**Background**

Steel fabricators lift structural hollow sections out of bundles and set them into frames, often with two people and a hall crane. They need a free-standing, hand-guided pneumatic manipulator arm that one person can use. A typical piece is a telescoped tube of 120 x 80 mm with a 4 mm wall, 2.4 m long and 29 kg. It may be oily, and in the bundle only its top face is free. Some pieces must be stood on end.

**Goals**

- Carry 200 kg level, and turn up to 33 kg from lying to standing.
- Hold the work with a factor of at least 3, also when it is oily.
- Reach 3,200 mm from the base's centre at every height, over 240 degrees round the base.
- Take work whose top face lies 200 to 1,450 mm above the floor.
- Raise the full load at 0.3 m/s. One person guides it by hand.
- Stay where it is parked, without air, on a floor 1 degree out of level.
- Keep hold of the work, and keep the arm from falling, when air, power or a hose fails.

**Constraints**

- Base within 1,600 x 1,600 mm, with no floor anchors. It is moved by a truck with forks of 150 x 60 mm.
- Total mass up to 3,500 kg. The arm itself stays under 2,900 mm in every position.
- Shop air at 7 bar, 8 at most. 230 V supply, with a control load of 25 W.
- Indoor use in a steel shop, with dust and oil.
- 60 arms a year.
- The maker is a steel fabrication and machining shop. Its lathe takes 300 mm diameter, and it buys no dies or moulds for this product.

# The design

## What 200 kg at full stretch does

The load hangs far out, so moments size the arm. I estimate the tool at 93 kg, and the work may lie 250 mm beyond the tool's swivel axis. With everything stretched and level, the moments are about 16 kN m at the column, 11 at the slew axis and 5.4 at the elbow.

## Lifting without making the hand work

| Choice | Taken | Rejected, and why |
|---|---|---|
| Lift | Parallelogram, 1,250 mm links | Mast and carriage: rollers 0.5 m apart carry 11 / 0.5 = 22 kN each way, so every 1% of friction puts 440 N on the hand |
| Reach | 800 mm offset arm under the slew axis | No offset: the forearm grows from 1,575 to 2,022 mm, and its root moment by about a quarter |
| Balance | Two 140 mm cylinders | One cylinder of equal area has about 196 mm bore. It loads the main pivot with its whole 19 kN, and below the links it cannot pass the 154 mm gap in the lower one |
| Grip | Two switched permanent magnets | Suction: a 70 mm cup at 0.6 bar vacuum pulls 231 N, or 23 N upright on oil; 3 x 324 N would take 43 cups. Side jaws find no room in a bundle |

The links swing 37 degrees each way: 2 x 1,250 x sin 37 = 1,504 mm of lift. The head stays level, so the balance does not depend on where the forearm points. The pivots run in sealed spherical roller bearings. At 44 kN and a friction of 0.002 they cost the hand about 4 x 44,000 x 0.002 x 26 / 1,250 = 7 N. The cylinders' seals hold back about 4%, or 0.04 x 415 x 9.81 = 163 N, so up and down go by the lever valve.

## One pressure for every height

The upper cylinder pulls and the lower one pushes, so their forces nearly cancel on the main pivot. Their anchors lie 270 mm above and below it. At level each acts on a lever of 269 mm, and at either end of the lift on 215 to 216 mm, which is 0.80 of that. The load's lever also falls to cos 37 = 0.80. One pressure therefore balances one load at any height.

Ring area plus full bore is 14,687 + 15,394 mm2. That gives 3,008 x 269.5 / 1,250 = 648 N, or 66 kg, per bar. The empty arm counts as about 215 kg at the links' end (estimate), so it floats at 3.25 bar and 200 kg at 6.3. A 125 mm bore would need 7.9 bar.

Lifting at 0.3 m/s moves the pistons at 65 mm/s. In the 7.5 mm bore of a 10 mm hose the air then runs at 23 m/s.

A threaded rod with nuts limits the lift, and stacks of conical washers cushion both ends.

## Links, turret and forearm

The head turns the load into a couple: 6.0 kN m / 0.17 m = 35 kN in each link at level, and 44 kN at the ends of the lift. The upper link is a 114.3 x 6 tube. The lower one is two 60 x 25 x 3 rails, with 4.5 mm on each side of the cylinder's caps.

With the full load each turret cheek takes up to 22 kN at a pin, so a 12 mm doubler backs its 5 mm sheet. Screws shift the lower pin, to cancel the forearm's drift.

The forearm is 130 x 80 x 4 hollow section, with about 90 MPa at its root.

## Four upright axes, parked by springs

Swing, slew, elbow and tool swivel each turn on two greased tapered roller bearings, back to back. The column's spindle is 100 mm with a 50 mm bore: 16 kN m / 92,000 mm3 = 174 MPa, before the fillet's notch effect. It is one forging with its flange, so no weld lies at the root. The flange is 294 mm, to fit the lathe.

Springs set the disc brakes and air frees them. With a friction of 0.4 on two faces:

| Axis | Travel | Holds, N m | Needs at 1 degree, N m |
|---|---|---|---|
| Swing | 270 degrees | 2 x 0.4 x 4,000 x 0.238 = 762 | 280 |
| Slew | 210 degrees | 330 | 195 |
| Elbow | 300 degrees | 207 | 94 |
| Tool swivel | endless | 118 | about 10 |

The swing's buffers meet a block welded to the column, the slew's meet one welded to the offset tube, and the elbow's meet the brake's caliper, so no blow passes through a brake disc.

## An oily tube on end

Level, the magnets' rating on a 4 mm wall gives 2 x 3.6 kN against 1.96 kN, a factor of 3.7. With the magnets 470 mm out and the work 105 mm off centre the nearer magnet carries 1.2 kN, a factor of 3; with them 170 mm out, 38 mm is enough for that. Upright, friction on oil gives 7,200 x 0.10 = 720 N against 324 N, only 2.2. So I add four hardened combs whose twelve teeth stand 0.3 mm past the poles. The pull has to sink them in, or the poles stand off and hold less, level too; then the teeth must be set back. At 0.24 mm2 and 600 MPa a tooth holds 144 N. Upright, only six bear on their square faces: 864 N, or 1,584 N with friction, a factor of 4.9 (estimate).

A bought rack-and-pinion cylinder tilts the beam with 330 N m at 7 bar. Upright, the work needs 324 x 0.145 = 47 N m. Tilting is locked out above 3.9 bar of lifting pressure. Two air-driven end fingers serve other work and do not reach this tube.

## Standing free

The feet stand 670 mm from the centre. The load tips with 200 x 9.81 x 3.385 = 6.6 kN m, and arm and tool add about 4.7. One 70 mm slab of 1,400 mm square holds 6.9 kN m, which is too little. Two hold 13.8. Stopping a moving load may use up the 13.8 - 11.3 = 2.5 kN m left. This has to be worked out and tested; the mass limit leaves 550 kg for more ballast. Fork pockets of 560 x 80 mm lie underneath.

## Pieces, materials and processes

| Pieces | Material | Process, and what it asks |
|---|---|---|
| Slabs, ribs | S235 | Cut or sawn; plain outlines |
| Frame plates, cheeks | S355 | Cut, some folded, welded; seats machined after welding |
| Links, forearm, offset tube | S355 | Sawn from tube and hollow section |
| Column, slew and elbow hubs, bosses | S355 | Turned; finished after welding |
| Main spindles | 42CrMo4 | Forged in open dies, turned, ground |
| Pins, other spindles | 42CrMo4 | Turned, most of them ground |
| Tool hub | 7075-T6 | Turned |
| Balancing cylinders | 6061-T6; C45 piston rods | Turned; piston rods ground and chromed |
| Grip combs | O1 | Cut, hardened, ground |
| Boxes, covers | DC01 | Cut and folded |

Bearings, seals, unions, valves, magnets, brake cylinders and controls are bought.

## Air and signals through turning joints

Air and 230 V enter at the column and pass a slip ring with an air passage. Rotary unions at slew, elbow and tool carry the lines on, so turning winds nothing up. The hoses run inside the offset tube and forearm, and in a conduit under the upper link. The control units draw 1.03 A at 24 V.

Without power a blocking valve traps the air in both cylinders. A valve in each cylinder's port shuts if a hose breaks. The magnets hold without air.

## Building and servicing

Base and column come first, then the offset arm, turret, links and head, cylinders, forearm and tool. Boxes, covers and most of the lines follow; those in the column's foot go in with the column. Each hub gets its bearings and seals on the bench. Grease nipples reach all four swivels, and a plug in the column gives access to its lock nut. The combs unscrew when worn.

## Check against the brief

| Target | Verdict |
|---|---|
| 200 kg | Missed until the beam's lock and the magnets' load stop are worked out. To be weighed too: on estimated masses 6.3 bar balances it, and 6.6 of 7 bar lifts it. That leaves about 28 kg for errors in the masses, the beam's lock, the magnets' load stop and the device that proves the grip |
| 33 kg to standing | Torque met; grip to be tested, and the device that proves it before each tilt to be worked out |
| Holding factor 3 | Level met by the magnets' rating on a 4 mm wall if the teeth sink in fully, while the work's centre lies within 105 mm of the middle (38 mm with the magnets closest), and missed beyond that until the load stop is worked out; the combs' bite and upright work to be tested |
| Reach 3,200 mm over 240 degrees | Met: 3,553 mm at the ends of the lift, over 270 degrees |
| Work's top at 200 to 1,450 mm | Met: 145 to 1,649 mm |
| 0.3 m/s; guided by one person | To be tested; first the lines' pressure loss at full speed has to be worked out, with 7 - 6.6 = 0.4 bar to spare |
| Parked at 1 degree | Upright axes met; the slew slips first, at 1.7 degrees. The lift's air leaks; a prop then holds it, once it has settled by up to 19 mm: to be tested, and open until the buyer has answered on props. Trapped air alone holds the tilt, so the beam's lock must hold it both level and upright |
| Air, power or hose failure | To be tested |
| Base, mass, height | Met: 1,400 mm, about 2,950 kg, and about 2,630 mm with the beam upright and its magnets outermost |
| Forks, no anchors | Forks met; stability worked out for a still load only, with a moving one to be worked out and tested |
| 25 W | Met: 24.7 W at 24 V |
| Dust and oil | To be tested; the swivels have lip seals, and bellows cover the piston rods |
| Lathe, no dies or moulds | Met: 294 mm |
| 60 arms a year | Not shown: the shop's hours for each arm have to be worked out |
| Air at up to 8 bar | Tank, reserve and filter-regulator are rated at 10 bar or more; the ratings of all other bought air parts have to be confirmed |

Trade-offs I accept, save where a point is still open:

- Seals take about 4%, so below 6.3 / 0.96 = 6.6 bar the arm cannot lift 200 kg.
- The slew is not endless. In about the lowest 220 mm of lift it would run the links into cabinet and drum, the cabinet first, at about 123 degrees. So buffers end it at 105 degrees each way, and give 10 more.
- At the lowest lift the elbow brake's bolt tips pass the upper link by 4.6 mm, and by only about 1 mm when the full load rests on the limiter and the drift screws stand at their end. Longer bolts must not be fitted. The 1 mm is open until the welds' tolerances and the arm's flexing are worked out; if they use it up, the limiter must stop the arm higher, for which 200 - 145 = 55 mm are free.
- No brake acts on the lift; trapped air holds it. Air leaks, so before it is left without air the arm must be lowered onto a prop round the limiter's rod. Ten come with each arm, 20 to 200 mm long: turned S355 sleeves of 40 mm with a 17 mm bore, sawn into halves that a strap holds together, as a sleeve with an open slot would load the rod off centre. With 200 kg on, and the limiter at its shortest lever of 122 mm, a prop bears (215 + 200) x 9.81 x 998 / 122 = 33,300 N. The nut presses on about 160 mm2 of it, with 208 MPa. The washers below give 2.3 mm, so the links' end settles by up to 2.3 x 998 / 122 = 19 mm as the air goes. The props' steps put parking heights up to 20 x 998 / 122 = 164 mm apart. I have to ask the buyer whether this will do; if not, the lift needs a lock.
- The combs dent the work by 0.3 mm. The interlock senses weight, not wall or hardness, so thin or hardened work must not be tilted. A plate above the tilt buttons, on the tool box's lid, names the walls and steels whose upright grip has held 3 x 324 = 972 N in a test; no others may be tilted, and before the first such test it names none. A plate stops nobody, so the hazard remains open: a device that proves the grip before the beam tilts has to be worked out.
- At 7 bar the tilt drive balances 200 kg only up to 330 / 1,962 = 0.17 m off centre. Two more things have still to be worked out: a spring-set lock that holds the parked beam level or upright, and keeps it level for work over 33 kg, and a load stop that keeps the lift from rising, but lets it go down, when either magnet carries more than 3,600 / 3 = 1,200 N, where its factor of 3 ends. What these two and the device that proves the grip add to the tool comes off the 28 kg.

The model below has neither the beam's lock nor the load stop, and the device that proves the grip and the ten props are not in it either. I hold back its release until all of these are in, every open point is settled and every test named above is passed.

design.py (build123d, millimetres) builds the pieces and their assembly, and ends with product, the parts list, where each made piece names the folder of its shop programs. Its other words: bodies: what moves as one, the first standing still; joins: how the copies of a body hold; joints: a tree, each at 0 in the pose drawn; stops: copies that meet at the end of a range; loops: pins that close a linkage; followers: pushed along until they touch; springs: their two ends; order: each copy with the way it comes from, and how far; show: about six seconds of the product at work; carries: the load of its use; yearly: how many are made in a year; spec: the ratings, loads, sizes and flows of such a product; drives: what moves each axis; tools: tool points with their payload; harnesses: wires and cables with their ends, holds and runs, cut to length. Part 1 of 7:

FILE: design.py
"""Hand-guided pneumatic manipulator for 200 kg: ballast base, offset arm, two-cylinder parallelogram, forearm and tilting magnet tool."""

from collections import namedtuple
from math import asin, atan2, cos, degrees, hypot, pi, radians, sin, sqrt, tan

from build123d import *


# ---------------------------------------------------------------- axes and pose
SWING, SLEW, RISE, ELBOW, SWIVEL = 214, -9.5, 22, 128, 49.5
RISE_LIMIT = 37  # each way from level: 1500 of lift
TILT_RANGE = 90
TILT_KG, LIGHT_BAR = 33, 3.9  # the heaviest work that may be tilted, and the pressure that lifts it
OFFSET_L, LINK_L, ELBOW_X, FOREARM_L = 800, 1250, 180, 1575
PIVOT_Z, PIVOT_GAP = 1489, 170
FOREARM_Z = 148  # underside, over the head's upper pivot
TOOL_DROP = 655  # forearm's underside to the tilt axis

# ---------------------------------------------------------------- standard sizes
G38 = 16.66  # ISO 228 G3/8
PITCH = {4: 0.7, 5: 0.8, 6: 1, 8: 1.25, 10: 1.5, 12: 1.75, 16: 2, G38: 1.337, 20: 1.5, 22: 1.5, 25: 1.5, 36: 2}
CLEAR = {4: 4.5, 5: 5.5, 6: 6.6, 8: 9, 10: 11, 12: 13.5, 16: 17.5, 20: 20.5, 22: 22.5}
SOCKET_HEAD = {4: (7, 3), 5: (8.5, 4), 6: (10, 5), 8: (13, 6), 10: (16, 8), 12: (18, 10), 16: (24, 14)}  # across, key
HEXAGON = {5: (8, 3.5, 4.7), 8: (13, 5.3, 6.8), 10: (16, 6.4, 8.4), 12: (18, 7.5, 10.8), 16: (24, 10, 14.8), 20: (26, 0, 5), 22: (28, 0, 5)}  # flats, head, nut
LEAD_IN, END_PLAY, PRESS, CUP_PRESS, SLIDE = 1, 0.2, 0.03, 0.05, 0.03
MAIN_HOSE, CYLINDER_HOSE, TOOL_HOSE, PILOT_HOSE = 12, 10, 6, 4  # bores of 9, 7.5, 4 and 2.5
COLLET_L, CONNECTOR_L = 8, 18
FOOT_WASHER, SLEW_WASHER = (17, 30, 3), (13, 24, 2.5)  # ISO 7089

# ---------------------------------------------------------------- base and column
BASE_W, SLAB_T, SLAB_Z = 1400, 70, 90
BASE_TOP = SLAB_Z + 2 * SLAB_T
RIB_H, RIB_WALL, MID_RIB_W, SKID_T = 80, 8, 120, 8
NOTCH_W, NOTCH_DEPTH, NOTCH_PITCH = 76, 56, 420
LUG_T, LUG_GAP = 20, 20
LUG_ZS = (SLAB_Z + SLAB_T - LUG_GAP / 2 - LUG_T, SLAB_Z + SLAB_T + LUG_GAP / 2)
LEVELLER_PITCH = 1340
FOOT_W, FOOT_T, FOOT_PITCH = 750, 25, 335
FOOT_TOP = BASE_TOP + FOOT_T
COLUMN_D, COLUMN_ROOM_D, COLUMN_GUSSET_T = 245, 190, 15
COLUMN_GUSSET = [(0, 15), (15, 0), (145, 0), (145, 15), (40, 168), (0, 168)]
SWING_Z = 456  # underside of the offset arm's flange
INLET_Z, INLET_L = 277, 24
STAY_DEPTH, STAY_T, STAY_CIRCLE = 150, 6, 172
CENTRE_TUBE_D, CENTRE_TUBE_WALL, CENTRE_TUBE_L = 42.4, 2.6, 280

# ---------------------------------------------------------------- swivels: lengths run from the spindle's root
# Frames are stress-relieved after welding; then their flanges are faced and their seats bored or ground. Cups are pressed in, and cones slide on (g6)
# Each spindle is one piece, and its journal starts with a ground fillet. Where that is too large for the cone's corner, a loose collar bridges it.
# With 200 kg at full reach the fillets peak at 360 MPa in the swing (half of it standing), 280 in the slew and 260 in the elbow.
Swivel = namedtuple("Swivel", "bore outer width gap collar nut_d nut_h pitch hole shoulder fillet")
LARGE = Swivel(100, 150, 32, 32, 120, 130, 20, 2, 50, 0, 8)  # 32020 and KMK 20
MEDIUM = Swivel(70, 110, 25, 70, 85, 92, 14, 2, 34, 7, 5)  # 32014 and KMK 14
SMALL = Swivel(45, 75, 20, 16, 55, 65, 13, 1.5, 22, 14, 1)  # 32009 and KMK 9
COLLAR_L, SEAL_W, SPINDLE_TIP, CUP_SHOULDER = 14, 12, 2, 5
MAIN_FLANGE_D = 294  # a main spindle's forging just fills the lathe
PILOT_D, PILOT_L, BACK_FILLET = 100, 16, 3  # behind that flange
SHANK_DS, SHANK_PRESS, SHANK_SEAT_L, SHANK_RELIEF_L = (75, 70), 0.06, 40, 11  # the elbow spindle's two press seats
STEM_FLANGE_D, STEM_FLANGE_T, STEM_CIRCLE, STEM_PILOT_D, STEM_PILOT_L = 100, 12, 84, 40, 4  # the tool spindle's foot
HUB_GAP = COLLAR_L - SEAL_W

# ---------------------------------------------------------------- brakes: x outward from the pad, z from the disc's middle
# Springs set the brakes, and 5 bar frees them. At a friction of 0.4 the swing holds 760 N m, the slew 330 and the elbow 205.
# The moving pad is a shoe, whose steel back slides in a reamed bore of the caliper and leaves its drag there.
# The discs are ground flat. The slew caliper floats on two pins; the other discs spring over to the fixed pad, which is shimmed as it wears.
Caliper = namedtuple("Caliper", "bore body_w body_h pitch screw rod_d stud pad_d inset plate_t width inner outer bolt_x port_angle clamp")
MAIN_CALIPER = Caliper(110, 118, 77, 89, 8, 25, 12, 40, 22, 15, 120, -57, 90, 68, 180, 4000)  # screw pattern of ISO 21287, size 100
ARM_CALIPER = Caliper(70, 78, 59, 56.5, 6, 16, 10, 30, 18, 10, 80, -42, 58, 47, -90, 1600)  # screw pattern of ISO 21287, size 63
Disc = namedtuple("Disc", "d bore circle screw screws caliper")
SWING_DISC, SLEW_DISC = Disc(520, 180, 212, 6, 6, MAIN_CALIPER), Disc(250, 52.4, 72, 8, 6, MAIN_CALIPER)
ELBOW_DISC, TOOL_DISC = Disc(360, 122, 142, 6, 6, ARM_CALIPER), Disc(220, 82, 97, 5, 4, ARM_CALIPER)
CALIPERS = [disc.caliper for disc in (SWING_DISC, SLEW_DISC, ELBOW_DISC, TOOL_DISC)]
DISC_T, PAD_GAP, PAD_SHIM = 6, 0.5, 0.25  # at the elbow and the tool a shim halves the fixed pad's gap
JAW_GAP, JAW_W, JAW_T, BRAKE_BOLT_PITCH, BRAKE_ROD_END, ROD_THREAD_L, SHOE_RECESS = 15, 72, ARM_CALIPER.plate_t, 40, 35, 16, 2
JAW_BEVEL = 9  # at 45 degrees, under the heel of the smaller jaws
DISC_SEAT = (JAW_GAP + DISC_T) / 2
SWING_BRAKE_ANGLE, SWING_FLAT, ELBOW_BRAKE_ANGLE = 200, 176, 40
PILLAR_X, PILLAR_Y, PILLAR_D, PILLAR_STUD_L = -21, 110, 20, 20  # under the slew brake
GUIDE_PIN_L, GUIDE_SEAT = 30, 14  # ISO 7379 12 x 30 in a wrapped bush to ISO 3547: 5 of float, for the gap and a whole lining
GUIDE_BUSH = (12.06, GUIDE_SEAT + 0.04, 25)
PILLARS = [(PILLAR_X, PILLAR_Y), (PILLAR_X, -PILLAR_Y)]
CAM_RISE, CAM_RAMP, ROLLER_D = 3, 13, 12  # on the tool disc's rim; the ramps in degrees
CAM_VALVE_X, CAM_VALVE_W, CAM_VALVE_SCREWS = (135, 170), 32, [(163, -10), (163, 10)]

# ---------------------------------------------------------------- stops: blocks welded to column, offset tube and head, so that no blow passes through a brake disc
BUFFER_D, BUFFER_L, BUFFER_STUD_L = 40, 50, 10  # each takes 170 J, the full load at 1 m/s, with 17 kN
SWING_TRAVEL, SLEW_TRAVEL, ELBOW_TRAVEL = 135, 105, 150  # each way, until a buffer is touched; it gives 10 degrees more
SWING_STOP_ANGLE, SWING_STOP_T, SWING_STOP_R, SWING_STOP_W, SWING_STOP_H, STOP_LUG_W = 165, 25, 207, 37, 120, 25
SLEW_STOP_Z, SLEW_STOP_R, SLEW_STOP_T, SLEW_STOP_L, SLEW_LUG_W = 886, 207, 30, 52, 28  # keeps the lowered links off cabinet and drum; the limiter's rod goes in past the lug
ELBOW_STOP_R, ELBOW_STOP_ROOT, ELBOW_STOP_W, ELBOW_STOP_STEP = 204, 100, 60, (184, 18)  # its arm is milled down to pass under the disc
CAM_HOLES, CAM_HOLE_D, SWING_CAM_CIRCLE, ELBOW_CAM_CIRCLE = 12, 16.5, 408, 260  # in two discs, for the cams of sector switches
STOP_POST_ANGLE, STOP_POST_R, STOP_POST_D = 141, 238, 16  # this post and the head's stop plate serve sector switches, where a site has them

# ---------------------------------------------------------------- offset arm and drum
SEAT_T, SOLE_T = 19, 24
SWING_FLANGE_T, SLEW_FLANGE_T = 39, 30  # thick enough to carry 16 and 11 kN m without ribs
SWING_FLANGE_D, SWING_FLANGE_BORE = 370, 300  # a ring round the spindle's own flange
FLANGE_CIRCLE = (SWING_FLANGE_D + SWING_FLANGE_BORE) / 2
FLANGE_BOLTS = [(FLANGE_CIRCLE / 2 * cos(radians(angle)), FLANGE_CIRCLE / 2 * sin(radians(angle))) for angle in (40, 140, 220, 320)]
SOLE_DOWEL = (-FLANGE_CIRCLE / 2, 0)
FIXTURE_HOLE, FIXTURE_CIRCLE = CLEAR[5], 186  # screws hold each flange by these while it is faced
SOLE_BOLTS = [(i * x, j * y) for x, y in ((122, 45), (72, 108)) for i in (1, -1) for j in (1, -1)]
SOLE_Z = SWING_Z + SWING_FLANGE_T
SOLE_TOP = SOLE_Z + SOLE_T
ARM_Z, ARM_D, ARM_WALL = 745, 245, 8
ROOT_X, ROOT_W, ROOT_T, END_X, END_T, END_D = 170, 310, 25, 600, 15, 270
ARM_GUSSET_T, SEAT_GUSSET_Y = 15, 84
ROOT_GUSSET = [(-95, 0), (ROOT_X, 0), (ROOT_X, 275), (150, 275), (62, 56, 90), (-95, 15)]
SEAT_GUSSET = [(0, 0), (0, -157), (20, -157), (265, -10), (265, 0)]
SEAT_Z, SLEW_CIRCLE = 828, 266
SADDLE_T, SADDLE_H, SADDLE_CLIP_Y, SMALL_CLIP_REACH, MAINS_D, SIGNAL_D = 15, 180, 108, 16, 7.1, 6
SIGNAL_HOLE_X, SIGNAL_HOLE_D = 520, 24
DRUM_D, DRUM_H, DRUM_T, DRUM_Z, DRUM_BASE_T, DRUM_POST_CIRCLE = 270, 248, 1.5, 590, 8, 210
RING_D, RING_FOOT_CIRCLE, RING_TOP_CIRCLE, RING_FOOT_T, RING_PORT_Z = 100, 124, 70, 8, 70
DRUM_NOTCH = (30, RING_PORT_Z + 15)  # for the air hose
STATOR_D, STATOR_DROP, STATOR_SOCKET, STATOR_SCREW_Z = 60, 34, 50, -22  # the stator floats on a rubber bush, and a screw keeps it from turning
STATOR_NOSE_D = 35  # reaches into the centre tube with the air port and the power socket
STOP_BRACKET_SCREWS, STOP_BRACKET_T = [(160, -14), (160, 14)], 8

# ---------------------------------------------------------------- turret
SLEW_Z = SEAT_Z + SLEW_FLANGE_T
SLEW_HUB_D, SLEW_HUB_L, SLEW_HUB_STEP, TURRET_FLOOR_T = 194, 125, 180, 25
CHEEK_Z = SLEW_Z + SLEW_HUB_L
TURRET_W, CHEEK_H, CHEEK_T, CHEEK_LIP = 280, 822, 5, 34
CHEEK_FRONT, CHEEK_HEEL, CHEEK_LEAN = 105, -107, 3.2
CHEEK_SLOT = [(-73, 16), (32, 16), (32, 40), (20, 40), (20, 30), (-73, 30)]
CHEEK_HOLE_PITCH = 30
WALL_W, WALL_H, WALL_T, WALL_WINDOW_W, WALL_WINDOW_H = 260, 456, 6, 160, 134
VALVE_BOX_Y, TANK_X, TANK_D, TANK_L, TANK_LUGS = 324, 240, 140, 370, (220, 400)
UNION_D, UNION_H, UNION_FOOT_T, UNION_NECK, TORQUE_ROD_Z = 56, 44, 6, 60, 1040
UNION_PILOT_D, UNION_PILOT_L = 52, 10  # centres the union's stator in the spindle
UNION_CORE_D, UNION_RACE_D, UNION_RACE_W = 30, 36, 7
TORQUE_ROD_D, TORQUE_SLOT_W, TORQUE_FORK_T = 12, 13.5, 12  # a torque rod lies loose in a slot, so that the union's housing floats
DRIFT_W, DRIFT_T, DRIFT_POCKET, DRIFT_LUG_X, DRIFT_LUG_T, DRIFT_SCREW_Y = 60, 15, 6, 38, 15, 11
DOUBLER_T, DOUBLER_X, DOUBLER_Z, DRIFT_ROOM = 12, (-62, 90), (-225, 45), 8  # spreads the links' 22 kN a side into each cheek
ANCHOR_DZ, ANCHOR_SHAFT_D, ANCHOR_HOUSING_W, ANCHOR_HOUSING_T, ANCHOR_PITCH = 270, 35, 74, 15, 54
ANCHOR_BEARING = (25, 52, 23)
ANCHOR_SPIGOT_D, ANCHOR_SPIGOT_L = 58, 10  # centres the housing in the cheek
DOG_D, DOG_L, DOG_DEPTH, DOG_SCREW_L = 5.5, 4, 3.5, 16  # ISO 4028 M8: its point enters the shaft and keeps the cylinder in the middle
ANCHOR_JOURNAL, ANCHOR_SEAT = ANCHOR_BEARING[0] + 0.01, ANCHOR_BEARING[1] - 0.01  # k5 and M6; the rings are shut in between the shaft's shoulders and the housings' lips
LIMITER_X, LIMITER_Y, LIMITER_PIVOT = 172, 127, (158, 1235)
LIMITER_BLOCK_W, LIMITER_BLOCK_H, LIMITER_BLOCK_T, LIMITER_PIN_D = 46, 68, 25, 32  # for 33 kN, when the full load rests on it without air
FORK_H, FORK_R, FORK_BACK_T, FORK_EAR_T, LIMITER_PLATE_T = 84, 28, 15, 8, 12
LIMITER_ROD_TOP, LIMITER_ROD_L, LIMITER_EYE_W, LIMITER_EYE_L, LIMITER_EYE_BORE = 33, 420, 20, 50, 25
LIMITER_BOSS_D, LIMITER_BOSS_END, LIMITER_STUD_D, LIMITER_STUD_L = 56, 113, 30, 45
SPRING_WASHER, SPRING_WASHER_H, SPRING_WASHERS = (17, 39, 4), 5.25, 4  # DIN 6796; a stack takes 100 J at 54 kN in 3.7 of its 5 of travel
LIMITER_BUFFER_H = SPRING_WASHERS * SPRING_WASHER_H

# ---------------------------------------------------------------- links
LINK_D, LINK_WALL, LINK_OVERHANG = 114.3, 6, 52
RAIL_H, RAIL_W, RAIL_WALL, RAIL_Y, RAIL_START, RAIL_VENT_X = 60, 25, 3, 89.5, 34, 975  # 4.5 clear of the cylinder's caps, with 5.5 of land for the outer seam
BOSS_D, BOSS_BORE, BOSS_HOLE, BOSS_L = 88.9, 64, 89, 217
LINK_BEARING = (35, 72, 28)  # BS2-2207-2RS, for up to 37 kN each
LINK_SEAT = LINK_BEARING[1] - PRESS  # N7
PIN_D, SPACER_D = LINK_BEARING[0], 42
PIN_FIT, PIN_DRAW = PIN_D - 0.04, 1  # the pins slide in, and are short enough for their end screws to clamp rings and spacers
EYE_X, EYE_Z, HORN_T, HORN_GAP, ROD_PIN_D = 912, 213, 12, 26, 20
HORN_FOOT = sqrt(LINK_D**2 - HORN_GAP**2) / 2
HORN = [(828, HORN_FOOT), (945, HORN_FOOT), (903, 118, 60), (958, 226, 29), (902, 255, 29), (832, 140, 120)]
CLIP_XS, CLIP_ANGLE, CLIP_REACH, CONDUIT_D, ARM_BUNDLE_D, BUNDLE_D = (470, 790, 1100), 30, 36, 21.8, 14.5, 13
CAP_T = 8

# ---------------------------------------------------------------- balancing cylinders: lengths run from the anchor
SUPPLY_BAR, PEAK_BAR, ARREST_BAR = 7, 8, 10
BORE, BARREL_D, ROD_D = 140, 145, 30  # the bore balances the empty tool at 3.25 bar and 200 kg at 6.3
END_CAP_W, END_CAP_T, END_CAP_R, SPIGOT_L = 145, 25, 14, 10
CYLINDER_BACK, BARREL_L = 120, 405  # where the limiter first touches, each piston has 9.5 to go; its washers lie flat after 8.8
SEAL_LEAD_L, SEAL_LEAD = 3.5, 0.9  # 15 degrees, wherever a seal is pushed over an edge
ROD_FIT, ROD_NECK_L = ROD_D - 0.07, 54  # f7 with its chrome
ROD_NECK_D = ROD_D - 2
BARREL_START = CYLINDER_BACK + END_CAP_T
CYLINDER_FRONT = BARREL_START + BARREL_L + END_CAP_T
TIE_PITCH, TIE_L, TIE_START, TIE_THREAD, PORT_R = 114, 460, 125, 24, 55
FEED_H, FEED_REACH, SENSE_Y = 17, 32, 16  # the safety valve's mouths
NOSE_L, NOSE_D, NOSE_FLANGE_D, NOSE_FLANGE_T, NOSE_CIRCLE, NOSE_PILOT_L = 50, 50, 90, 12, 72, 5
PISTON_L, PISTON_TO_EYE, ROD_END_L, PISTON_STUD_L = 40, 585, 57, 26
CORD, GROOVE_W, GROOVE_D, CAP_GROOVE_Z = 3, 4, 135, 3  # O-rings, squeezed by a sixth
PISTON_SEAL, PISTON_GROOVE_Z, PISTON_GROOVE_W = (130, BORE, 7), 5, 7.5
BAND_Z, BAND_W, BAND_T = 19, 15, 1.5
BUSH_SEAT = 34  # H7, for a wrapped bush to ISO 3547
ROD_SEAL, ROD_BUSH = (ROD_D - 0.4, 40, 7), (ROD_D + 0.04, BUSH_SEAT + 0.04, 40)
ANCHOR_EYE_T, ANCHOR_EYE_R, ANCHOR_FOOT_T, ANCHOR_SCREW_R = 25, 30, 15, 39
BELLOWS_D, BELLOWS_FOLDS, BELLOWS_CUFF, BELLOWS_WALL = 68, 16, 10, 1.5

# ---------------------------------------------------------------- head: from its upper pivot
HEAD_W, HEAD_T = 218, 10  # between the side plates
HEAD_SIDE = [(-47, -217, 45), (42, -217, 42), (68, -127, 20), (100, -106, 10), (100, 95, 2), (0, 95, 10), (-47, 35, 30)]
HEAD_WALL_X, HEAD_WALL_T, HEAD_WALL_Z, COLLAR_T = 80, 20, (-65, 95), 15
ELBOW_Z = FOREARM_Z - 2 * JAW_T
ELBOW_HUB_D, ELBOW_RIM_D, ELBOW_RIM_L, COLLAR_ZS = 135, 160, 33, (80, -12)
STOP_PLATE = [(-32, 43, 12), (54, 43, 12), (54, 97, 8), (-16, 97, 8), (-16, 144, 3), (-32, 144, 3)]
STOP_PLATE_SCREWS, STOP_PLATE_T = [(40, 60), (-12, 60)], 15
COVER_X, COVER_FACET, COVER_T, COVER_TOP, COVER_CHIN, COVER_SLOPE = 270, 46, 1.5, 112, -108, 28
COVER_BACK, COVER_STEP, COVER_SCREW = 58, (101, -72), (84, -92)
ELBOW_UNION_D, ELBOW_UNION_L, ELBOW_UNION_THREAD, ELBOW_UNION_STUD_L, ELBOW_UNION_HEX_L = 60, 89, 36, 16, 8  # under the spindle
ELBOW_LUG_Z, ELBOW_PORT_Z, ELBOW_CORE_L = 19, 52, 81  # down from the spindle's end

# ---------------------------------------------------------------- forearm: from the elbow axis, at its underside
FOREARM_H, FOREARM_W, FOREARM_WALL, FOREARM_START, FOREARM_END = 130, 80, 4, 32, 1425
ROOT_BOSS_D, ROOT_BOSS_L, ROOT_PAD_D = 100, FOREARM_H + 2 * JAW_T, 150
TAIL_L, TAIL_W = 220, 26
TOP_PLATE_T, TOP_SCREW_PITCH, SPINDLE_WINDOW_Z = 6, 51, 85
SPINDLE_WINDOW_D, LINER_BORE, LINER_X, LINER_L = 25, 21, 12, 20  # the hoses' way into the forearm
EXHAUST_AT, EXHAUST_PAD_T = (215, 12), 10
TIP_T, TIP_D, TIP_SPLAY, TIP_GUSSET_T = 12, 148, 13.5, 8
TIP_GUSSET = [(0, 8, 4), (30, 8, 10), (72, 84, 60), (136, 130), (136, 142), (0, 142, 4)]
TOOL_ROOT_Z = -30
TOOL_HUB_D, TOOL_FLANGE_D, TOOL_FLANGE_T, TOOL_CIRCLE = 110, 146, 22, 128
TOOL_UNION_D, TOOL_UNION_CIRCLE, TOOL_PORT_Z, UNION_SPIGOT_L, UNION_PIN_R, UNION_ROOM_D = 60, 42, 90, 15, 16.5, 84
UNION_FACE, UNION_PLUG_L = TOOL_UNION_D / 2 + 6, 40

# ---------------------------------------------------------------- tool: from the swivel axis at the tilt axis, operator at -y
STEM_W, STEM_WALL, STEM_FOOT_Z, STEM_FOOT_T = 60, 4, 130, 15
STEM_Z, STEM_TOP = STEM_FOOT_Z + STEM_FOOT_T, TOOL_DROP + TOOL_ROOT_Z - JAW_T
STEM_END = STEM_TOP - 2 * STEM_FLANGE_T
EAR_Z, STRUT_Y, STRUT_T, STRUT_FOOT_X, STRUT_TOP_X = 535, 52, 12, -90, -118
TOOL_BOX_W, TOOL_BOX_H, TOOL_BOX_DEPTH, TOOL_LID_DEPTH, TOOL_BOX_WALL, TOOL_BOX_R = 336, 236, 100, 30, 3, 22
TOOL_BOX_Y, TOOL_BOX_Z, BOX_PLATE_T, BOX_PLATE_PITCH, LID_PITCH = -135, 533, 8, (130, 90), (300, 200)
INDICATOR_AT, GAUGE_AT, TOOL_GLAND_AT, TILT_PLATE_AT = (-86, -56), (108, -62), (-70, 55), (60, 45)
TOOL_OUTLETS, MANIFOLD_T, BANK_VALVE_H, LID_RECESS = [(68, 30), (-68, 30)], 14, 22, 12
BRAKE_HOSE_HOLE, CAM_HOSE_HOLE = (-125, -9), (135, -19)
HANDLE_D, HANDLE_WALL, HANDLE_W, HANDLE_R, HANDLE_Y, HANDLE_Z, HANDLE_FOOT = 26.9, 2.6, 520, 60, -370, 385, -40
GRIP_D, GRIP_L = 33, 360
HANDLE_ARM_W, CLAMP_PLATE_T, CLAMP_PITCH, CLAMP_Z = 50, 10, (80, 56), 375
PIPE_CLAMP_X, PIPE_CLAMP_H, PIPE_CLAMP_PITCH = 37, 21, 40  # DIN 3015-1, group 4
POST_D, POST_WALL, POST_X, POST_Y, POST_SPLAY, STRAP_T = 21.3, 2.6, 157, -320, 32, 6
LEFT_STATION_Z, LEVER_VALVE_Z, RIGHT_STATION_ZS, STATION_SCREW_PITCH = 225, 35, (280, 65), 44
STATION_W, STATION_BASE, STATION_LID, STATION_SKIRT, LEVER_VALVE_H = 72, 22, 32, (22, 14, 4), 62
RIGHT_STATION_H, RIGHT_BUTTONS, LEFT_STATION_H, LEFT_BUTTONS, LEGEND_T, GAUGE_DIAL_D = 128, (17, -17), 150, (36, -38), 2, 42
VESSEL_W, VESSEL_L, VESSEL_Y, VESSEL_TOP, VESSEL_SCREWS, VESSEL_BRACKET_T = 80, 92, -360, 300, [(-31, -300), (31, -300)], 4
VESSEL_BOLT_PITCH = 56.5
ROTARY_Y, ROTARY_W, ROTARY_L, ROTARY_DEPTH, RACK_Z, ROTARY_PITCH = -20, 160, 600, 150, 60, 110
ROTARY_FRONT = ROTARY_Y - ROTARY_DEPTH / 2
TILT_GUARD_Y, TILT_GUARD_T, TILT_GUARD_POSTS = -227, 3, [(52, 51), (-47, -46)]
ROTARY_BARREL_W, ROTARY_GROOVE_PITCH, ROTARY_GROOVE_W, ROTARY_GROOVE_DEPTH = 132, 28, 6, 4
LEVEL_SWITCH_X, LEVEL_SWITCH_SIZE = -170, (44, 38, 24)  # over the piston's magnet while the beam is level
HANGER_Y, HANGER_W, HANGER_T, TILT_EYE_D, TILT_SEAT_Y, TRUNK_CLIP_Z = 150, 120, 15, 88, 146, 60
DISTRIBUTOR_W, DISTRIBUTOR_H, DISTRIBUTOR_T, DISTRIBUTOR_Z, DISTRIBUTOR_PITCH = 60, 74, 28, 95, 40
TILT_HUB_D, TILT_PILOT_D, KEY_W, KEY_H, KEY_L, KEY_Y, KEY_DEPTH = 70, 60, 10, 8, 45, 200, 5  # DIN 6885 A 10 x 8
KEYWAY_TOP = PIN_D / 2 + KEY_H - KEY_DEPTH + 0.3
BEAM_W, BEAM_WALL, BEAM_L, BEAM_Y, BEAM_Z, CRADLE_T, CRADLE_W = 50, 4, 1120, 250, 180, 12, 240
BEAM_FACE = BEAM_Y - BEAM_W / 2
BEAM_HOLES = range(170, 521, 50)

# ---------------------------------------------------------------- magnet carriers: from the beam's axis, x outward
MAGNET_X, CARRIER_GAP, CARRIER_T, WEB_T, WEB_L = 470, 51, 5, 8, 80
WEB_ZS = (-78, -34, 25)
FINGER_PIVOT, FINGER_PIN, FINGER_ANCHOR, FINGER_T, FINGER_HUB_D, FINGER_PIN_D = (195, 34), (145, 86), (-138, 86), 10, 20, 12
CARRIER_SIDE = [(-125, 50, 10), (-125, 29), (-40, 29, 5), (-40, -130, 3), (-28, -130), (0, -100, 5), (28, -130), (40, -130, 3), (40, -22, 10), (82, 20, 10),
                (210, 20, 13), (210, 48, 13), (120, 55), (-114, 55, 5), (-122, 101, 14), (-153, 101, 14), (-153, 76, 14)]
FINGER = [(-72, 54, 12), (-46, 74, 12), (16, 14, 30), (48, -52, 14), (150, -58, 60), (182, -74, 3), (180, -82, 2), (26, -82, 8), (-16, -8, 30)]
FINGER_GUARD_X, FINGER_GUARD_L, FINGER_GUARD_Z, FINGER_GUARD_T = -6, 238, (29, 148), 1.5
FINGER_GUARD_SCREWS = [(FINGER_GUARD_X + s * 105, 42) for s in (-1, 1)]
FINGER_BODY_X, FINGER_BODY_W, FINGER_STROKE, CLEVIS_W = (30, 235), 54, 80, 24  # ISO 15552, bore 40
FINGER_PIVOT_L, CLEVIS_PIN_L, PIVOT_WASHER = 65, 25, (13, 24, 2.5)  # each shoulder is longer than what it holds
MAGNET_W, MAGNET_H, MAGNET_L, MAGNET_BEVEL, MAGNET_COVER_T, MAGNET_TOP = 108, 94, 92, 27, 6, -163
MAGNET_POST_PITCH, SENSOR_X = 44, 72
# Fine poles lie across the tube, and each of their seven gaps saturates its 4 x 64 top wall at 1.8 T: 3.2 mWb and 3.6 kN a magnet.
POLES, POLE_T, POLE_W, POLE_PITCH = 8, 8, 9, 12.5
# A hardened comb sits in each of a magnet's two shoe seats. The pull sinks its teeth into the work until the poles bear, and upright work hangs on them
COMB_X, COMB_T, COMB_SEAT_H, COMB_SCREW_PITCH = 49, 3, 16, 50
COMB_TEETH, TOOTH_PITCH, TOOTH_H, TOOTH_EDGE, TOOTH_ANGLE, TOOTH_BITE = 3, 28, 4, 0.5, 45, 0.3  # the bite is how far the edges stand past the poles
COMB_L, COMB_H = MAGNET_L - 2 * END_PLAY, COMB_SEAT_H + POLE_T + TOOTH_BITE
COMB_SCREWS = [(s * COMB_SCREW_PITCH / 2, COMB_H - COMB_SEAT_H / 2) for s in (-1, 1)]
MAGNET_SCREWS = [(0, -12), (-36, 13 - MAGNET_H), (36, 13 - MAGNET_H)]
WORK_TOP = BEAM_Z + MAGNET_TOP - MAGNET_H - POLE_T
WORK_H, WORK_W, WORK_XS, WORK_SEAM_W, WORK_SEAM_H = 120, 80, (-1235, -790, 1200), 6, 0.8

# ---------------------------------------------------------------- cabinet and valve box: x right, y up, z toward the door
BOX_W, BOX_H, BOX_DEPTH, DOOR_DEPTH, DOOR_GAP, BOX_T = 310, 380, 132, 16, 2, 1.5
DOOR_Z = BOX_DEPTH + DOOR_GAP + DOOR_DEPTH
CABINET_X, CABINET_Y, BOX_SCREW_Y = 370, 140, 20
DIN_W, DIN_H, DIN_L, DIN_Y, DIN_SCREW_PITCH = 35, 7.5, 280, 70, 200  # EN 60715 top-hat rail
HINGE_PITCH, HINGE_W, HINGE_SCREW_Z, KEEPER_Z, KEEPER_T, LOCK_X = 260, 30, 120, 120, 6, -108
PANEL_AT, PANEL_SIZE, PANEL_CUTOUT, PANEL_PITCH = (10, 88), (196, 140), (170, 116), (182, 126)
PANEL_T, PANEL_DEPTH, SCREEN_SIZE, ISOLATOR_PLATE_T = 10, 30, (154, 96), 8
ISOLATOR_AT, DOOR_BUTTONS = (-60, -88), [(15, -88), (55, -88), (95, -88)]
TYPE_PLATE_AT, TYPE_PLATE_SIZE, CABLE_ENTRY_H = (95, -158), (80, 48), 56
EARTH_AT, TIE_MOUNTS, TIE_MOUNT_H = (20, -165), [(20, 0), (68, -150), (100, 0), (100, -140)], 6  # two on the back wall, two on the door
STOP_BUTTON_AT, SOCKET_AT, MAINS_GLAND_AT = (5, 75), (0, 100), (95, 70)  # x and z on the top and bottom walls
ARM_HOLE, UNION_HOLE, LOWER_HOLE, UPPER_HOLE_AT, TANK_HOLE_Z = (-48, 104), (0, -150), (88, -128), (84, 104), 35
GROMMET_D, CONDUIT_HOLE_D, UNION_HOLE_D, GROMMET_LIP = 18, 26, 50, 2
VALVE_BOX_HOLES = [(ARM_HOLE, CONDUIT_HOLE_D), (UNION_HOLE, UNION_HOLE_D), (LOWER_HOLE, GROMMET_D)]
UNIT_H, UNIT_DEPTH = 80, 60
CABINET_UNITS = {"Terminal block": (95, -DIN_Y, 50), "Breaker": (40, -DIN_Y, 36), "Power supply": (-20, -DIN_Y, 54),
                 "PLC": (-45, DIN_Y, 110), "Safety relay": (55, DIN_Y, 45)}  # x, y, width
VALVE_UNITS = {"Filter regulator": (-76, -DIN_Y, 56), "Relay valve": (-10, -DIN_Y, 56), "Blocking valve": (82, -DIN_Y, 56),
               "Logic block": (-100, DIN_Y, 60), "No-load regulator": (5, DIN_Y, 42), "Load regulator": (80, DIN_Y, 50)}
VALVE_PORTS = {"Filter regulator": {"in": (-14, -29, MAIN_HOSE), "relay": (-14, -6, MAIN_HOSE), "logic": (-14, 28, TOOL_HOSE)},
               "Relay valve": {"in": (16, -16, MAIN_HOSE), "out": (-16, 10, MAIN_HOSE), "pilot": (-17, 32, PILOT_HOSE)},
               "Blocking valve": {"in": (-14, 8, MAIN_HOSE), "lower": (17, 22, CYLINDER_HOSE), "upper": (-4, 30, CYLINDER_HOSE), "coil": (-16, -24, SIGNAL_D)},
               "Logic block": {"in": (-21, -31, TOOL_HOSE), "brakes": (-6, -31, PILOT_HOSE), "sense": (8, -31, PILOT_HOSE), "pilot": (22, -31, PILOT_HOSE),
                               "load in": (22, -17, PILOT_HOSE), "load out": (22, -5, PILOT_HOSE), "no-load in": (22, 7, PILOT_HOSE), "no-load out": (22, 19, PILOT_HOSE)},
               "No-load regulator": {"in": (0, 7, PILOT_HOSE), "out": (0, 19, PILOT_HOSE)},
               "Load regulator": {"in": (-15, -17, PILOT_HOSE), "out": (-15, -5, PILOT_HOSE)}}  # on the fronts: x, y, hose


# ================================================================ frames
X, Y, Z = Vector(1, 0, 0), Vector(0, 1, 0), Vector(0, 0, 1)
SIDES = (1, -1)
UP = (Align.CENTER, Align.CENTER, Align.MIN)
DOWN = (Align.CENTER, Align.CENTER, Align.MAX)
FLIP = Rot(180, 0, 0)


def on(x, y, z, normal):
    """A place on a face, with z along the face's normal."""
    return Location(Plane((x, y, z), x_dir=Y if abs(normal.X) > 0.9 else X, z_dir=normal))


def upright(y, thickness, x=0, z=0):
    """Stands a plate in the xz plane, with its middle at y."""
    return on(x, y + thickness / 2, z, -Y)


def circle(d, count, start=0):
    return [(d / 2 * cos(radians(start + 360 * k / count)), d / 2 * sin(radians(start + 360 * k / count))) for k in range(count)]


def square(w, h=None):
    return [(i * w / 2, j * (h or w) / 2) for i in SIDES for j in SIDES]


def level(points, z):
    return [Pos(x, y, z) for x, y in points]


def far_seat(size):
    """Where a swivel's second bearing ends."""
    return COLLAR_L + 2 * size.width + size.gap


def spindle_end(size):
    return far_seat(size) + COLLAR_L + size.nut_h + SPINDLE_TIP


def greasing(size, hub_d, side):
    """The place of a hub's grease nipple, between its bearings."""
    return on(0, side * hub_d / 2, COLLAR_L + size.width + size.gap / 2, Y * side)


def nut_access(size, hub_d, side):
    """Where a key reaches the lock nut's grub screw through a hub's wall."""
    return on(0, side * hub_d / 2, far_seat(size) + COLLAR_L + size.nut_h / 2, Y * side)


def strut(anchor, eye, rise=RISE):
    """Length and slope of the line from a point of the turret to a point of the upper link."""
    turn = radians(rise)
    dx = eye[0] * cos(turn) - eye[1] * sin(turn) - anchor[0]
    dz = eye[0] * sin(turn) + eye[1] * cos(turn) + PIVOT_Z - anchor[1]
    return hypot(dx, dz), degrees(atan2(dz, dx))


def pad_place(disc, angle):
    return Rot(0, 0, angle) * Pos(disc.d / 2 - disc.caliper.inset, 0, 0)


def brake_bolts(caliper):
    return [(caliper.bolt_x, s * BRAKE_BOLT_PITCH / 2) for s in SIDES]


def brake_screws(caliper):
    """The floors of the counterbores in a brake's cylinder."""
    return level(square(caliper.pitch), caliper.body_h - caliper.screw - 2)


def brake_port(caliper):
    return Rot(0, 0, caliper.port_angle) * on(caliper.body_w / 2 + COLLET_L, -16, caliper.body_h - 9, X)


def buffer_seat(travel, radius, clear, side):
    """A buffer's foot. The face that it meets lies clear before a radial plane, 180 degrees less the travel from x."""
    return Rot(0, 0, side * (180 - travel)) * on(radius, -side * (clear + BUFFER_L), BUFFER_D / 2, Y * side)


def beside(seat, outward, behind=0):
    """A corner (x, y) of the lug under a buffer."""
    return tuple((seat * Pos(outward, 0, -behind)).position)[:2]


def station_port(height, side, x=0):
    """The mouth of the connector on a station's top (1) or bottom (-1)."""
    return on(x, side * (height / 2 + CONNECTOR_L), STATION_BASE - 4, Y * side)


def both_ends(places, reach):
    """Two places on each axis, reach from its middle, looking outward."""
    return [place * turn * Pos(0, 0, reach) for place in places for turn in (FLIP, GROUND)]


def bearing_places(places, size):
    """The outer faces of each swivel's two bearings, looking inward."""
    return [place * seat for place in places for seat in (Pos(0, 0, COLLAR_L), Pos(0, 0, far_seat(size)) * FLIP)]


GROUND = Location()
OFFSET = Rot(0, 0, SWING)
TURRET = OFFSET * Pos(OFFSET_L, 0, 0) * Rot(0, 0, SLEW)
LINK = TURRET * Pos(0, 0, PIVOT_Z) * Rot(0, -RISE, 0)
LOWER_LINK = Pos(0, 0, -PIVOT_GAP) * LINK
HEAD = LINK * Pos(LINK_L, 0, 0) * Rot(0, RISE, 0)
FOREARM = HEAD * Pos(ELBOW_X, 0, FOREARM_Z) * Rot(0, 0, ELBOW)
TIP = FOREARM * Pos(FOREARM_L, 0, 0)
TOOL = TIP * Pos(0, 0, -TOOL_DROP) * Rot(0, 0, SWIVEL)

COLUMN = Pos(0, 0, SWING_Z) * FLIP
SLEW_SPINDLE = OFFSET * Pos(OFFSET_L, 0, SLEW_Z)
ELBOW_HUB = HEAD * Pos(ELBOW_X, 0, ELBOW_Z) * FLIP
TOOL_HUB = TIP * Pos(0, 0, TOOL_ROOT_Z)
TOOL_UNION_SEAT = TOOL_ROOT_Z + spindle_end(SMALL) - FOREARM_H
SLEW_UNION = SLEW_SPINDLE * Pos(0, 0, spindle_end(LARGE) + DISC_T)
ELBOW_UNION_Z = ELBOW_Z - spindle_end(MEDIUM)
ELBOW_UNION = HEAD * on(ELBOW_X, 0, ELBOW_UNION_Z, -Z)
BRAKES = [OFFSET * Pos(0, 0, SWING_Z - JAW_GAP / 2) * pad_place(SWING_DISC, SWING_BRAKE_ANGLE),
          TURRET * Pos(0, 0, SLEW_Z + spindle_end(LARGE) + DISC_T / 2) * pad_place(SLEW_DISC, 180),
          FOREARM * Pos(0, 0, -2 * JAW_T - JAW_GAP / 2) * pad_place(ELBOW_DISC, ELBOW_BRAKE_ANGLE),
          TOOL * Pos(0, 0, STEM_TOP + JAW_T + JAW_GAP / 2) * pad_place(TOOL_DISC, 180) * FLIP]
MAIN_BRAKES, ARM_BRAKES = BRAKES[:2], BRAKES[2:]
BRAKE_FACES = [place * Pos(0, 0, JAW_GAP / 2 + caliper.plate_t) for place, caliper in zip(BRAKES, CALIPERS)]
BRAKE_CYLINDERS = [face * Rot(0, 0, turn) for face, turn in zip(BRAKE_FACES, (0, 0, 180, 0))]  # the elbow's port looks away from the forearm
PADS = [place * Pos(0, 0, shim - JAW_GAP / 2) for place, shim in zip(BRAKES, (0, 0, PAD_SHIM, PAD_SHIM))]
SHOES = [place * on(0, 0, JAW_GAP / 2, -Z) for place in BRAKES]
PILLAR_L = spindle_end(LARGE) + DISC_SEAT - SLEW_HUB_L
SLEW_DISC_SCREWS = circle(SLEW_DISC.circle, SLEW_DISC.screws, 50)
SLEW_HUB = TURRET * Pos(0, 0, SLEW_Z)
COLUMN_NIPPLE, SLEW_NIPPLE = greasing(LARGE, COLUMN_D, -1), greasing(LARGE, SLEW_HUB_D, -1)
ELBOW_NIPPLE, TOOL_NIPPLE = Rot(0, 0, -90) * greasing(MEDIUM, ELBOW_HUB_D, 1), greasing(SMALL, TOOL_HUB_D, 1)
NIPPLES = [COLUMN * COLUMN_NIPPLE, SLEW_HUB * SLEW_NIPPLE, ELBOW_HUB * ELBOW_NIPPLE, TOOL_HUB * TOOL_NIPPLE]
COLUMN_PLUG = nut_access(LARGE, COLUMN_D, -1)
CAM_VALVE = TOOL * Pos(0, 0, STEM_TOP + JAW_T) * Rot(0, 0, 90)
RING_SOCKET_Z = SWING_Z - STAY_DEPTH - STAY_T + CENTRE_TUBE_L
NOTCHES = [Rot(0, 0, 90 * k) * Pos(BASE_W / 2 - NOTCH_DEPTH / 2, j * NOTCH_PITCH, 0) for k in range(4) for j in (-1, 0, 1)]
FOOT_BOLTS = [(i * FOOT_PITCH, j * FOOT_PITCH) for i in (-1, 0, 1) for j in (-1, 0, 1) if i or j]
DRUM = OFFSET * Pos(0, 0, DRUM_Z)
STOP_BRACKET = DRUM * Rot(0, 0, STOP_POST_ANGLE)
SWING_STOP = Rot(0, 0, SWING_STOP_ANGLE)
ELBOW_STOP = HEAD * Pos(ELBOW_X, 0, HEAD_WALL_Z[1]) * Rot(0, 0, ELBOW_BRAKE_ANGLE + 180)
SWING_SEATS = [Rot(0, 0, SWING_BRAKE_ANGLE) * buffer_seat(SWING_TRAVEL, SWING_STOP_R, SWING_STOP_T / 2, s) for s in SIDES]
ELBOW_SEATS = [buffer_seat(ELBOW_TRAVEL, ELBOW_STOP_R, JAW_W / 2, s) for s in SIDES]
SLEW_LUG = TURRET * Pos(0, 0, SLEW_STOP_Z)
SLEW_SEATS = [buffer_seat(SLEW_TRAVEL, SLEW_STOP_R, SLEW_STOP_T / 2, s) for s in SIDES]
BUFFERS = [*[OFFSET * Pos(0, 0, SWING_Z) * seat for seat in SWING_SEATS], *[ELBOW_STOP * seat for seat in ELBOW_SEATS], *[SLEW_LUG * seat for seat in SLEW_SEATS]]
CABINET = OFFSET * Location(Plane((CABINET_X, CABINET_Y, ARM_Z), x_dir=-X, z_dir=Y))
REAR = TURRET * Pos(CHEEK_HEEL, 0, CHEEK_Z) * Rot(0, CHEEK_LEAN, 0) * Location(Plane((0, 0, 0), x_dir=-Y, z_dir=-X))
VALVE_BOX = REAR * Pos(0, VALVE_BOX_Y, WALL_T)
TANK = REAR * Pos(TANK_X, sum(TANK_LUGS) / 2, WALL_T)
BOXES = (CABINET, VALVE_BOX)
RAIL_SCREWS, BOX_SCREWS = square(DIN_SCREW_PITCH, 2 * DIN_Y), [(s * DIN_SCREW_PITCH / 2, BOX_SCREW_Y) for s in SIDES]
DOOR = CABINET * Pos(0, 0, DOOR_Z)
PIVOTS = [frame * on(0, 0, z - drop, -Y) for frame, z in ((TURRET, PIVOT_Z), (HEAD, 0)) for drop in (0, PIVOT_GAP)]
ANCHORS = [TURRET * on(0, 0, PIVOT_Z + s * ANCHOR_DZ, -Y) for s in SIDES]
ROD_PINS = [LINK * on(EYE_X, 0, s * EYE_Z, -Y) for s in SIDES]
CLIPS = [Rot(CLIP_ANGLE, 0, 0) * on(x, 0, -LINK_D / 2, -Z) for x in CLIP_XS]
SPANS, SLOPES = zip(*[strut((0, PIVOT_Z + s * ANCHOR_DZ), (EYE_X, s * EYE_Z)) for s in SIDES])
CYLINDERS = [TURRET * Pos(0, 0, PIVOT_Z + s * ANCHOR_DZ) * Rot(0, -slope, 0) for s, slope in zip(SIDES, SLOPES)]
BARRELS = [place * on(0, 0, 0, X) * Rot(0, 0, clock) for place, clock in zip(CYLINDERS, (0, 90))]  # ports toward +y
PISTONS = [place * Pos(0, 0, span - PISTON_TO_EYE) for place, span in zip(BARRELS, SPANS)]
REAR_CAPS = [place * Pos(0, 0, CYLINDER_BACK) for place in BARRELS]
NOSES = [place * Pos(0, 0, CYLINDER_FRONT) for place in BARRELS]

FRONT_CAPS = [place * Rot(0, 180, 0) for place in NOSES]
PORT = on(0, END_CAP_W / 2, END_CAP_T / 2, Y)
FEED_PORTS = [FRONT_CAPS[0] * PORT * Rot(0, 0, -90), REAR_CAPS[1] * PORT * Rot(0, 0, 115)]
LIMITER_SPAN, LIMITER_SLOPE = strut(LIMITER_PIVOT, (LIMITER_X, 0))
LIMITER = TURRET * Pos(LIMITER_PIVOT[0], LIMITER_Y, LIMITER_PIVOT[1]) * Rot(0, 90 - LIMITER_SLOPE, 0)
LIMITER_EYE = LIMITER * Pos(0, 0, LIMITER_SPAN)
LOW_STOP, HIGH_STOP = [strut(LIMITER_PIVOT, (LIMITER_X, 0), s * RISE_LIMIT)[0] + s * (LIMITER_BLOCK_H / 2 + LIMITER_BUFFER_H) for s in (-1, 1)]
LIMITER_NUTS = [LIMITER_EYE_L + HEXAGON[16][2], LOW_STOP - HEXAGON[16][2], LOW_STOP, HIGH_STOP + HEXAGON[16][2], HIGH_STOP + 2 * HEXAGON[16][2]]
TOOL_BOX = TOOL * on(0, TOOL_BOX_Y, TOOL_BOX_Z, -Y)
TOOL_LID = TOOL_BOX * Pos(0, 0, TOOL_BOX_DEPTH + TOOL_LID_DEPTH)
TOOL_GLANDS = [on(s * TOOL_BOX_W / 2, *TOOL_GLAND_AT, s * X) for s in SIDES]
PIPE_CLAMPS = [TOOL * on(s * PIPE_CLAMP_X, HANDLE_Y, HANDLE_Z, -Y) for s in SIDES]
POSTS = [TOOL * Pos(s * POST_X, POST_Y, 0) * Rot(0, 0, s * POST_SPLAY) for s in SIDES]
STATIONS = [post * on(0, -POST_D / 2, z, -Y) for post, zs in zip(POSTS, (RIGHT_STATION_ZS, (LEFT_STATION_Z, LEVER_VALVE_Z))) for z in zs]
STATION_FACES = [place * Pos(0, 0, STATION_BASE + STATION_LID) for place in STATIONS]
TILT = TOOL * on(0, 0, 0, Y) * Rot(0, 0, -90)  # z along the tilt axis, x up
ROTARY_FACE = TOOL * on(0, ROTARY_FRONT, 0, -Y)
CARRIERS = [TOOL * Pos(0, BEAM_Y, BEAM_Z) * Rot(0, 0, turn) * Pos(MAGNET_X, 0, 0) for turn in (0, 180)]
MAGNETS = [place * Pos(0, 0, MAGNET_TOP) for place in CARRIERS]
MAGNET_ENDS = [Rot(0, 0, turn) * on(0, -MAGNET_L / 2, 0, -Y) for turn in (0, 180)]
MAGNET_TAPS = [face * spot for face in MAGNET_ENDS for spot in level(MAGNET_SCREWS, 0)]
COMB_SEATS = [Rot(0, 0, turn) * on(COMB_X, 0, -MAGNET_H - POLE_T - TOOTH_BITE, X) for turn in (0, 180)]
COMB_TAPS = [seat * spot for seat in COMB_SEATS for spot in level(COMB_SCREWS, 0)]
CARRIER_FACE = CARRIER_GAP / 2 + CARRIER_T
FINGER_PIVOTS = [place * on(x, CARRIER_FACE + PIVOT_WASHER[2], z, Y) for place in CARRIERS for x, z in (FINGER_PIVOT, FINGER_ANCHOR)]
CLEVIS_PINS = [place * on(FINGER_PIN[0], CLEVIS_W / 2, FINGER_PIN[1], Y) for place in CARRIERS]
FINGER_CYLINDERS = [place * Pos(FINGER_ANCHOR[0], 0, FINGER_ANCHOR[1]) for place in CARRIERS]
ROTARY_SCREWS = [Pos(x, ROTARY_Y + y, STEM_FOOT_Z) for x, y in square(ROTARY_PITCH)]
STATION_SCREWS = [on(0, s * STATION_SCREW_PITCH / 2, 0, -Z) for s in SIDES]
VALVE_BANK = TOOL_BOX * Pos(0, 0, TOOL_BOX_WALL)
MAIN_SWIVELS = [COLUMN, SLEW_SPINDLE]
DRUM_GLAND = DRUM * Pos(0, 0, DRUM_H + DRUM_T) * Rot(0, 0, 50)
UNION_LUG = on(0, UNION_D / 2 + 2, TORQUE_ROD_Z - SLEW_UNION.position.Z, Y)
ELBOW_LUG = on(-ELBOW_UNION_D / 2 - 2, 0, ELBOW_LUG_Z, -X)
EXHAUST = FOREARM * Pos(*EXHAUST_AT, FOREARM_H + EXHAUST_PAD_T)
DRIFT_LUGS = [TURRET * Rot(0, 0, turn) * on(s * DRIFT_LUG_X, TURRET_W / 2, PIVOT_Z - PIVOT_GAP, s * X) for turn in (0, 180) for s in SIDES]
LIMITER_BRACKET = TURRET * on(LIMITER_PIVOT[0], TURRET_W / 2, LIMITER_PIVOT[1], Y)
ANCHOR_ENDS = both_ends(ANCHORS, TURRET_W / 2)
PIVOT_BEARINGS = [*both_ends(PIVOTS, BOSS_L / 2 - LINK_BEARING[2]), TILT * Pos(0, 0, TILT_SEAT_Y)]
LARGE_CAPS = [*both_ends(PIVOTS[2:], HEAD_W / 2 + HEAD_T), TILT * Pos(0, 0, BEAM_FACE)]
SMALL_CAPS = [*both_ends(ROD_PINS, HORN_GAP / 2 + HORN_T), LINK * on(LIMITER_X, LIMITER_Y + LIMITER_EYE_W / 2 + END_PLAY, 0, Y)]
STOP_BUTTON = CABINET * on(STOP_BUTTON_AT[0], BOX_H / 2, STOP_BUTTON_AT[1], Y)
CABINET_GLANDS = [CABINET * on(x, -BOX_H / 2, z, -Y) for x, z in (SOCKET_AT, MAINS_GLAND_AT)]
CONTACT_BLOCKS = [*[DOOR * Pos(x, y, -BOX_T) for x, y in DOOR_BUTTONS], STOP_BUTTON * Pos(0, 0, -BOX_T)]
RAIL_PLACES = {name: box * Pos(x, y, BOX_T) for box, units in zip(BOXES, (CABINET_UNITS, VALVE_UNITS)) for name, (x, y, _) in units.items()}
BUTTON_SEATS = [*[face * Pos(0, y, 0) * Rot(0, 0, 180 * (y < 0)) for face in STATION_FACES[:2] for y in RIGHT_BUTTONS],
                *[STATION_FACES[2] * Pos(0, y, 0) for y in LEFT_BUTTONS], TOOL_LID * Pos(*INDICATOR_AT, 0), *[DOOR * Pos(x, y, 0) for x, y in DOOR_BUTTONS]]
BUTTONS = {job: seat * Pos(0, 0, LEGEND_T)
           for job, seat in zip(("tilt up", "tilt back", "release", "fingers", "grip", "brakes", "gripped", "start", "tare", "reset"), BUTTON_SEATS)}

# Mouths of the air ports, each in its unit's own frame.
RING_PORT = on(RING_D / 2 + COLLET_L, 0, RING_PORT_Z, X)
FEED_MOUTH, SENSE_MOUTH = on(FEED_REACH, 0, FEED_H, X), on(FEED_REACH, SENSE_Y, FEED_H, X)
UNION_PORTS = {name: (Pos(x, y, UNION_FOOT_T + UNION_H + COLLET_L), hose)
               for name, x, y, hose in (("air", 8, 15, MAIN_HOSE), ("signal", 10, -14, SIGNAL_D), ("brakes", -12, 0, PILOT_HOSE), ("slew brake", -10, -16, PILOT_HOSE))}
ARM_PORT = Pos(-14, 22, UNIT_DEPTH + CONNECTOR_L)
UNION_SOCKET = on(-UNION_FACE, 0, TOOL_PORT_Z - FOREARM_H, -X)
UNION_PLUG = TIP * Pos(0, 0, FOREARM_H) * UNION_SOCKET
ELBOW_PORT = on(CONNECTOR_L, ELBOW_UNION_D / 2 + 15, ELBOW_PORT_Z, X)
LEVEL_SWITCH = TOOL * on(LEVEL_SWITCH_X, ROTARY_Y + ROTARY_BARREL_W / 2, RACK_Z, Y)
LEVEL_PORT = on(0, -LEVEL_SWITCH_SIZE[1] / 2 - CONNECTOR_L, LEVEL_SWITCH_SIZE[2] - 10, -Y)
BANK_TOP, BANK_SIDE, BANK_SIDE_Z = MANIFOLD_T + BANK_VALVE_H, -35, 27
BANK_PORTS = {**{name: (Pos(x, y, BANK_TOP + COLLET_L), PILOT_HOSE)
                 for name, x, y in (("gauge", 45, 27), ("indicator", -83, 27), ("brake", -83, -9), ("cam in", 84, -27), ("cam out", 84, -11))},
              **{name: (on(x, BANK_SIDE - COLLET_L, BANK_SIDE_Z, -Y), TOOL_HOSE)
                 for name, x in (("tilt up", 84), ("tilt back", -84), ("reserve in", 53), ("reserve out", 40))}}
BANK_CONNECTORS = {"feed": (Pos(80, 16, BANK_TOP + CONNECTOR_L), 6), "cradle": (on(-46, BANK_SIDE - CONNECTOR_L, BANK_SIDE_Z + 1, -Y), 6),
                   "level": (on(-95 - CONNECTOR_L, -27, BANK_SIDE_Z - 1, -X), 2),
                   "right stations": (Pos(49, -22, BANK_TOP + CONNECTOR_L), 5), "left stations": (Pos(-49, -22, BANK_TOP + CONNECTOR_L), 5)}
BUTTON_PORTS = [(station_port(RIGHT_STATION_H, 1, 18), 5), (station_port(RIGHT_STATION_H, -1, 18), 3)]
SELECTOR_PORTS = [(station_port(LEFT_STATION_H, 1, -14), 5), (station_port(LEFT_STATION_H, -1), 3)]
LEVER_PORT = station_port(LEVER_VALVE_H, 1)
CAM_PORTS = [on(CAM_VALVE_X[0] + x, -CAM_VALVE_W / 2 - COLLET_L, JAW_GAP / 2, -Y) for x in (7, 19)]
THROTTLES = [on(s * (ROTARY_L / 2 - 36 - COLLET_L), ROTARY_Y, STEM_FOOT_Z + 16, -X * s) for s in SIDES]
VESSEL_PORTS = [on(x, VESSEL_Y + VESSEL_L + COLLET_L, -VESSEL_W / 2, Y) for x in (24, 8)]
FINGER_PORTS = [on(x - COLLET_L - 6, y, FINGER_BODY_W / 2 + 12, -X) for x, y in ((FINGER_BODY_X[0] + 14, -7), (FINGER_BODY_X[1] - 14, 7))]
MAGNET_PORTS = [on(-MAGNET_W / 2 - COLLET_L, y, -45, -X) for y in (20, 4)]
SENSOR_PORTS = [on(16 + COLLET_L, y, 60, X) for y in (6, -6)]
DISTRIBUTOR = TOOL * on(0, BEAM_FACE - CRADLE_T, DISTRIBUTOR_Z, -Y)
DISTRIBUTOR_PORTS = {name: (on(s * (DISTRIBUTOR_W / 2 + CONNECTOR_L), y, DISTRIBUTOR_T / 2, X * s), ways) for name, s, y, ways in (
    ("feed", 1, -22, 6), ("Right magnet", 1, 4, 4), ("Left magnet", -1, 4, 4), ("Right finger", 1, 25, 2), ("Left finger", -1, 25, 2))}
RELIEF_PORT = Pos(0, 100, TANK_D + 22)
TANK_HOLE = on(VALVE_UNITS["Filter regulator"][0], -BOX_H / 2, TANK_HOLE_Z, -Y)
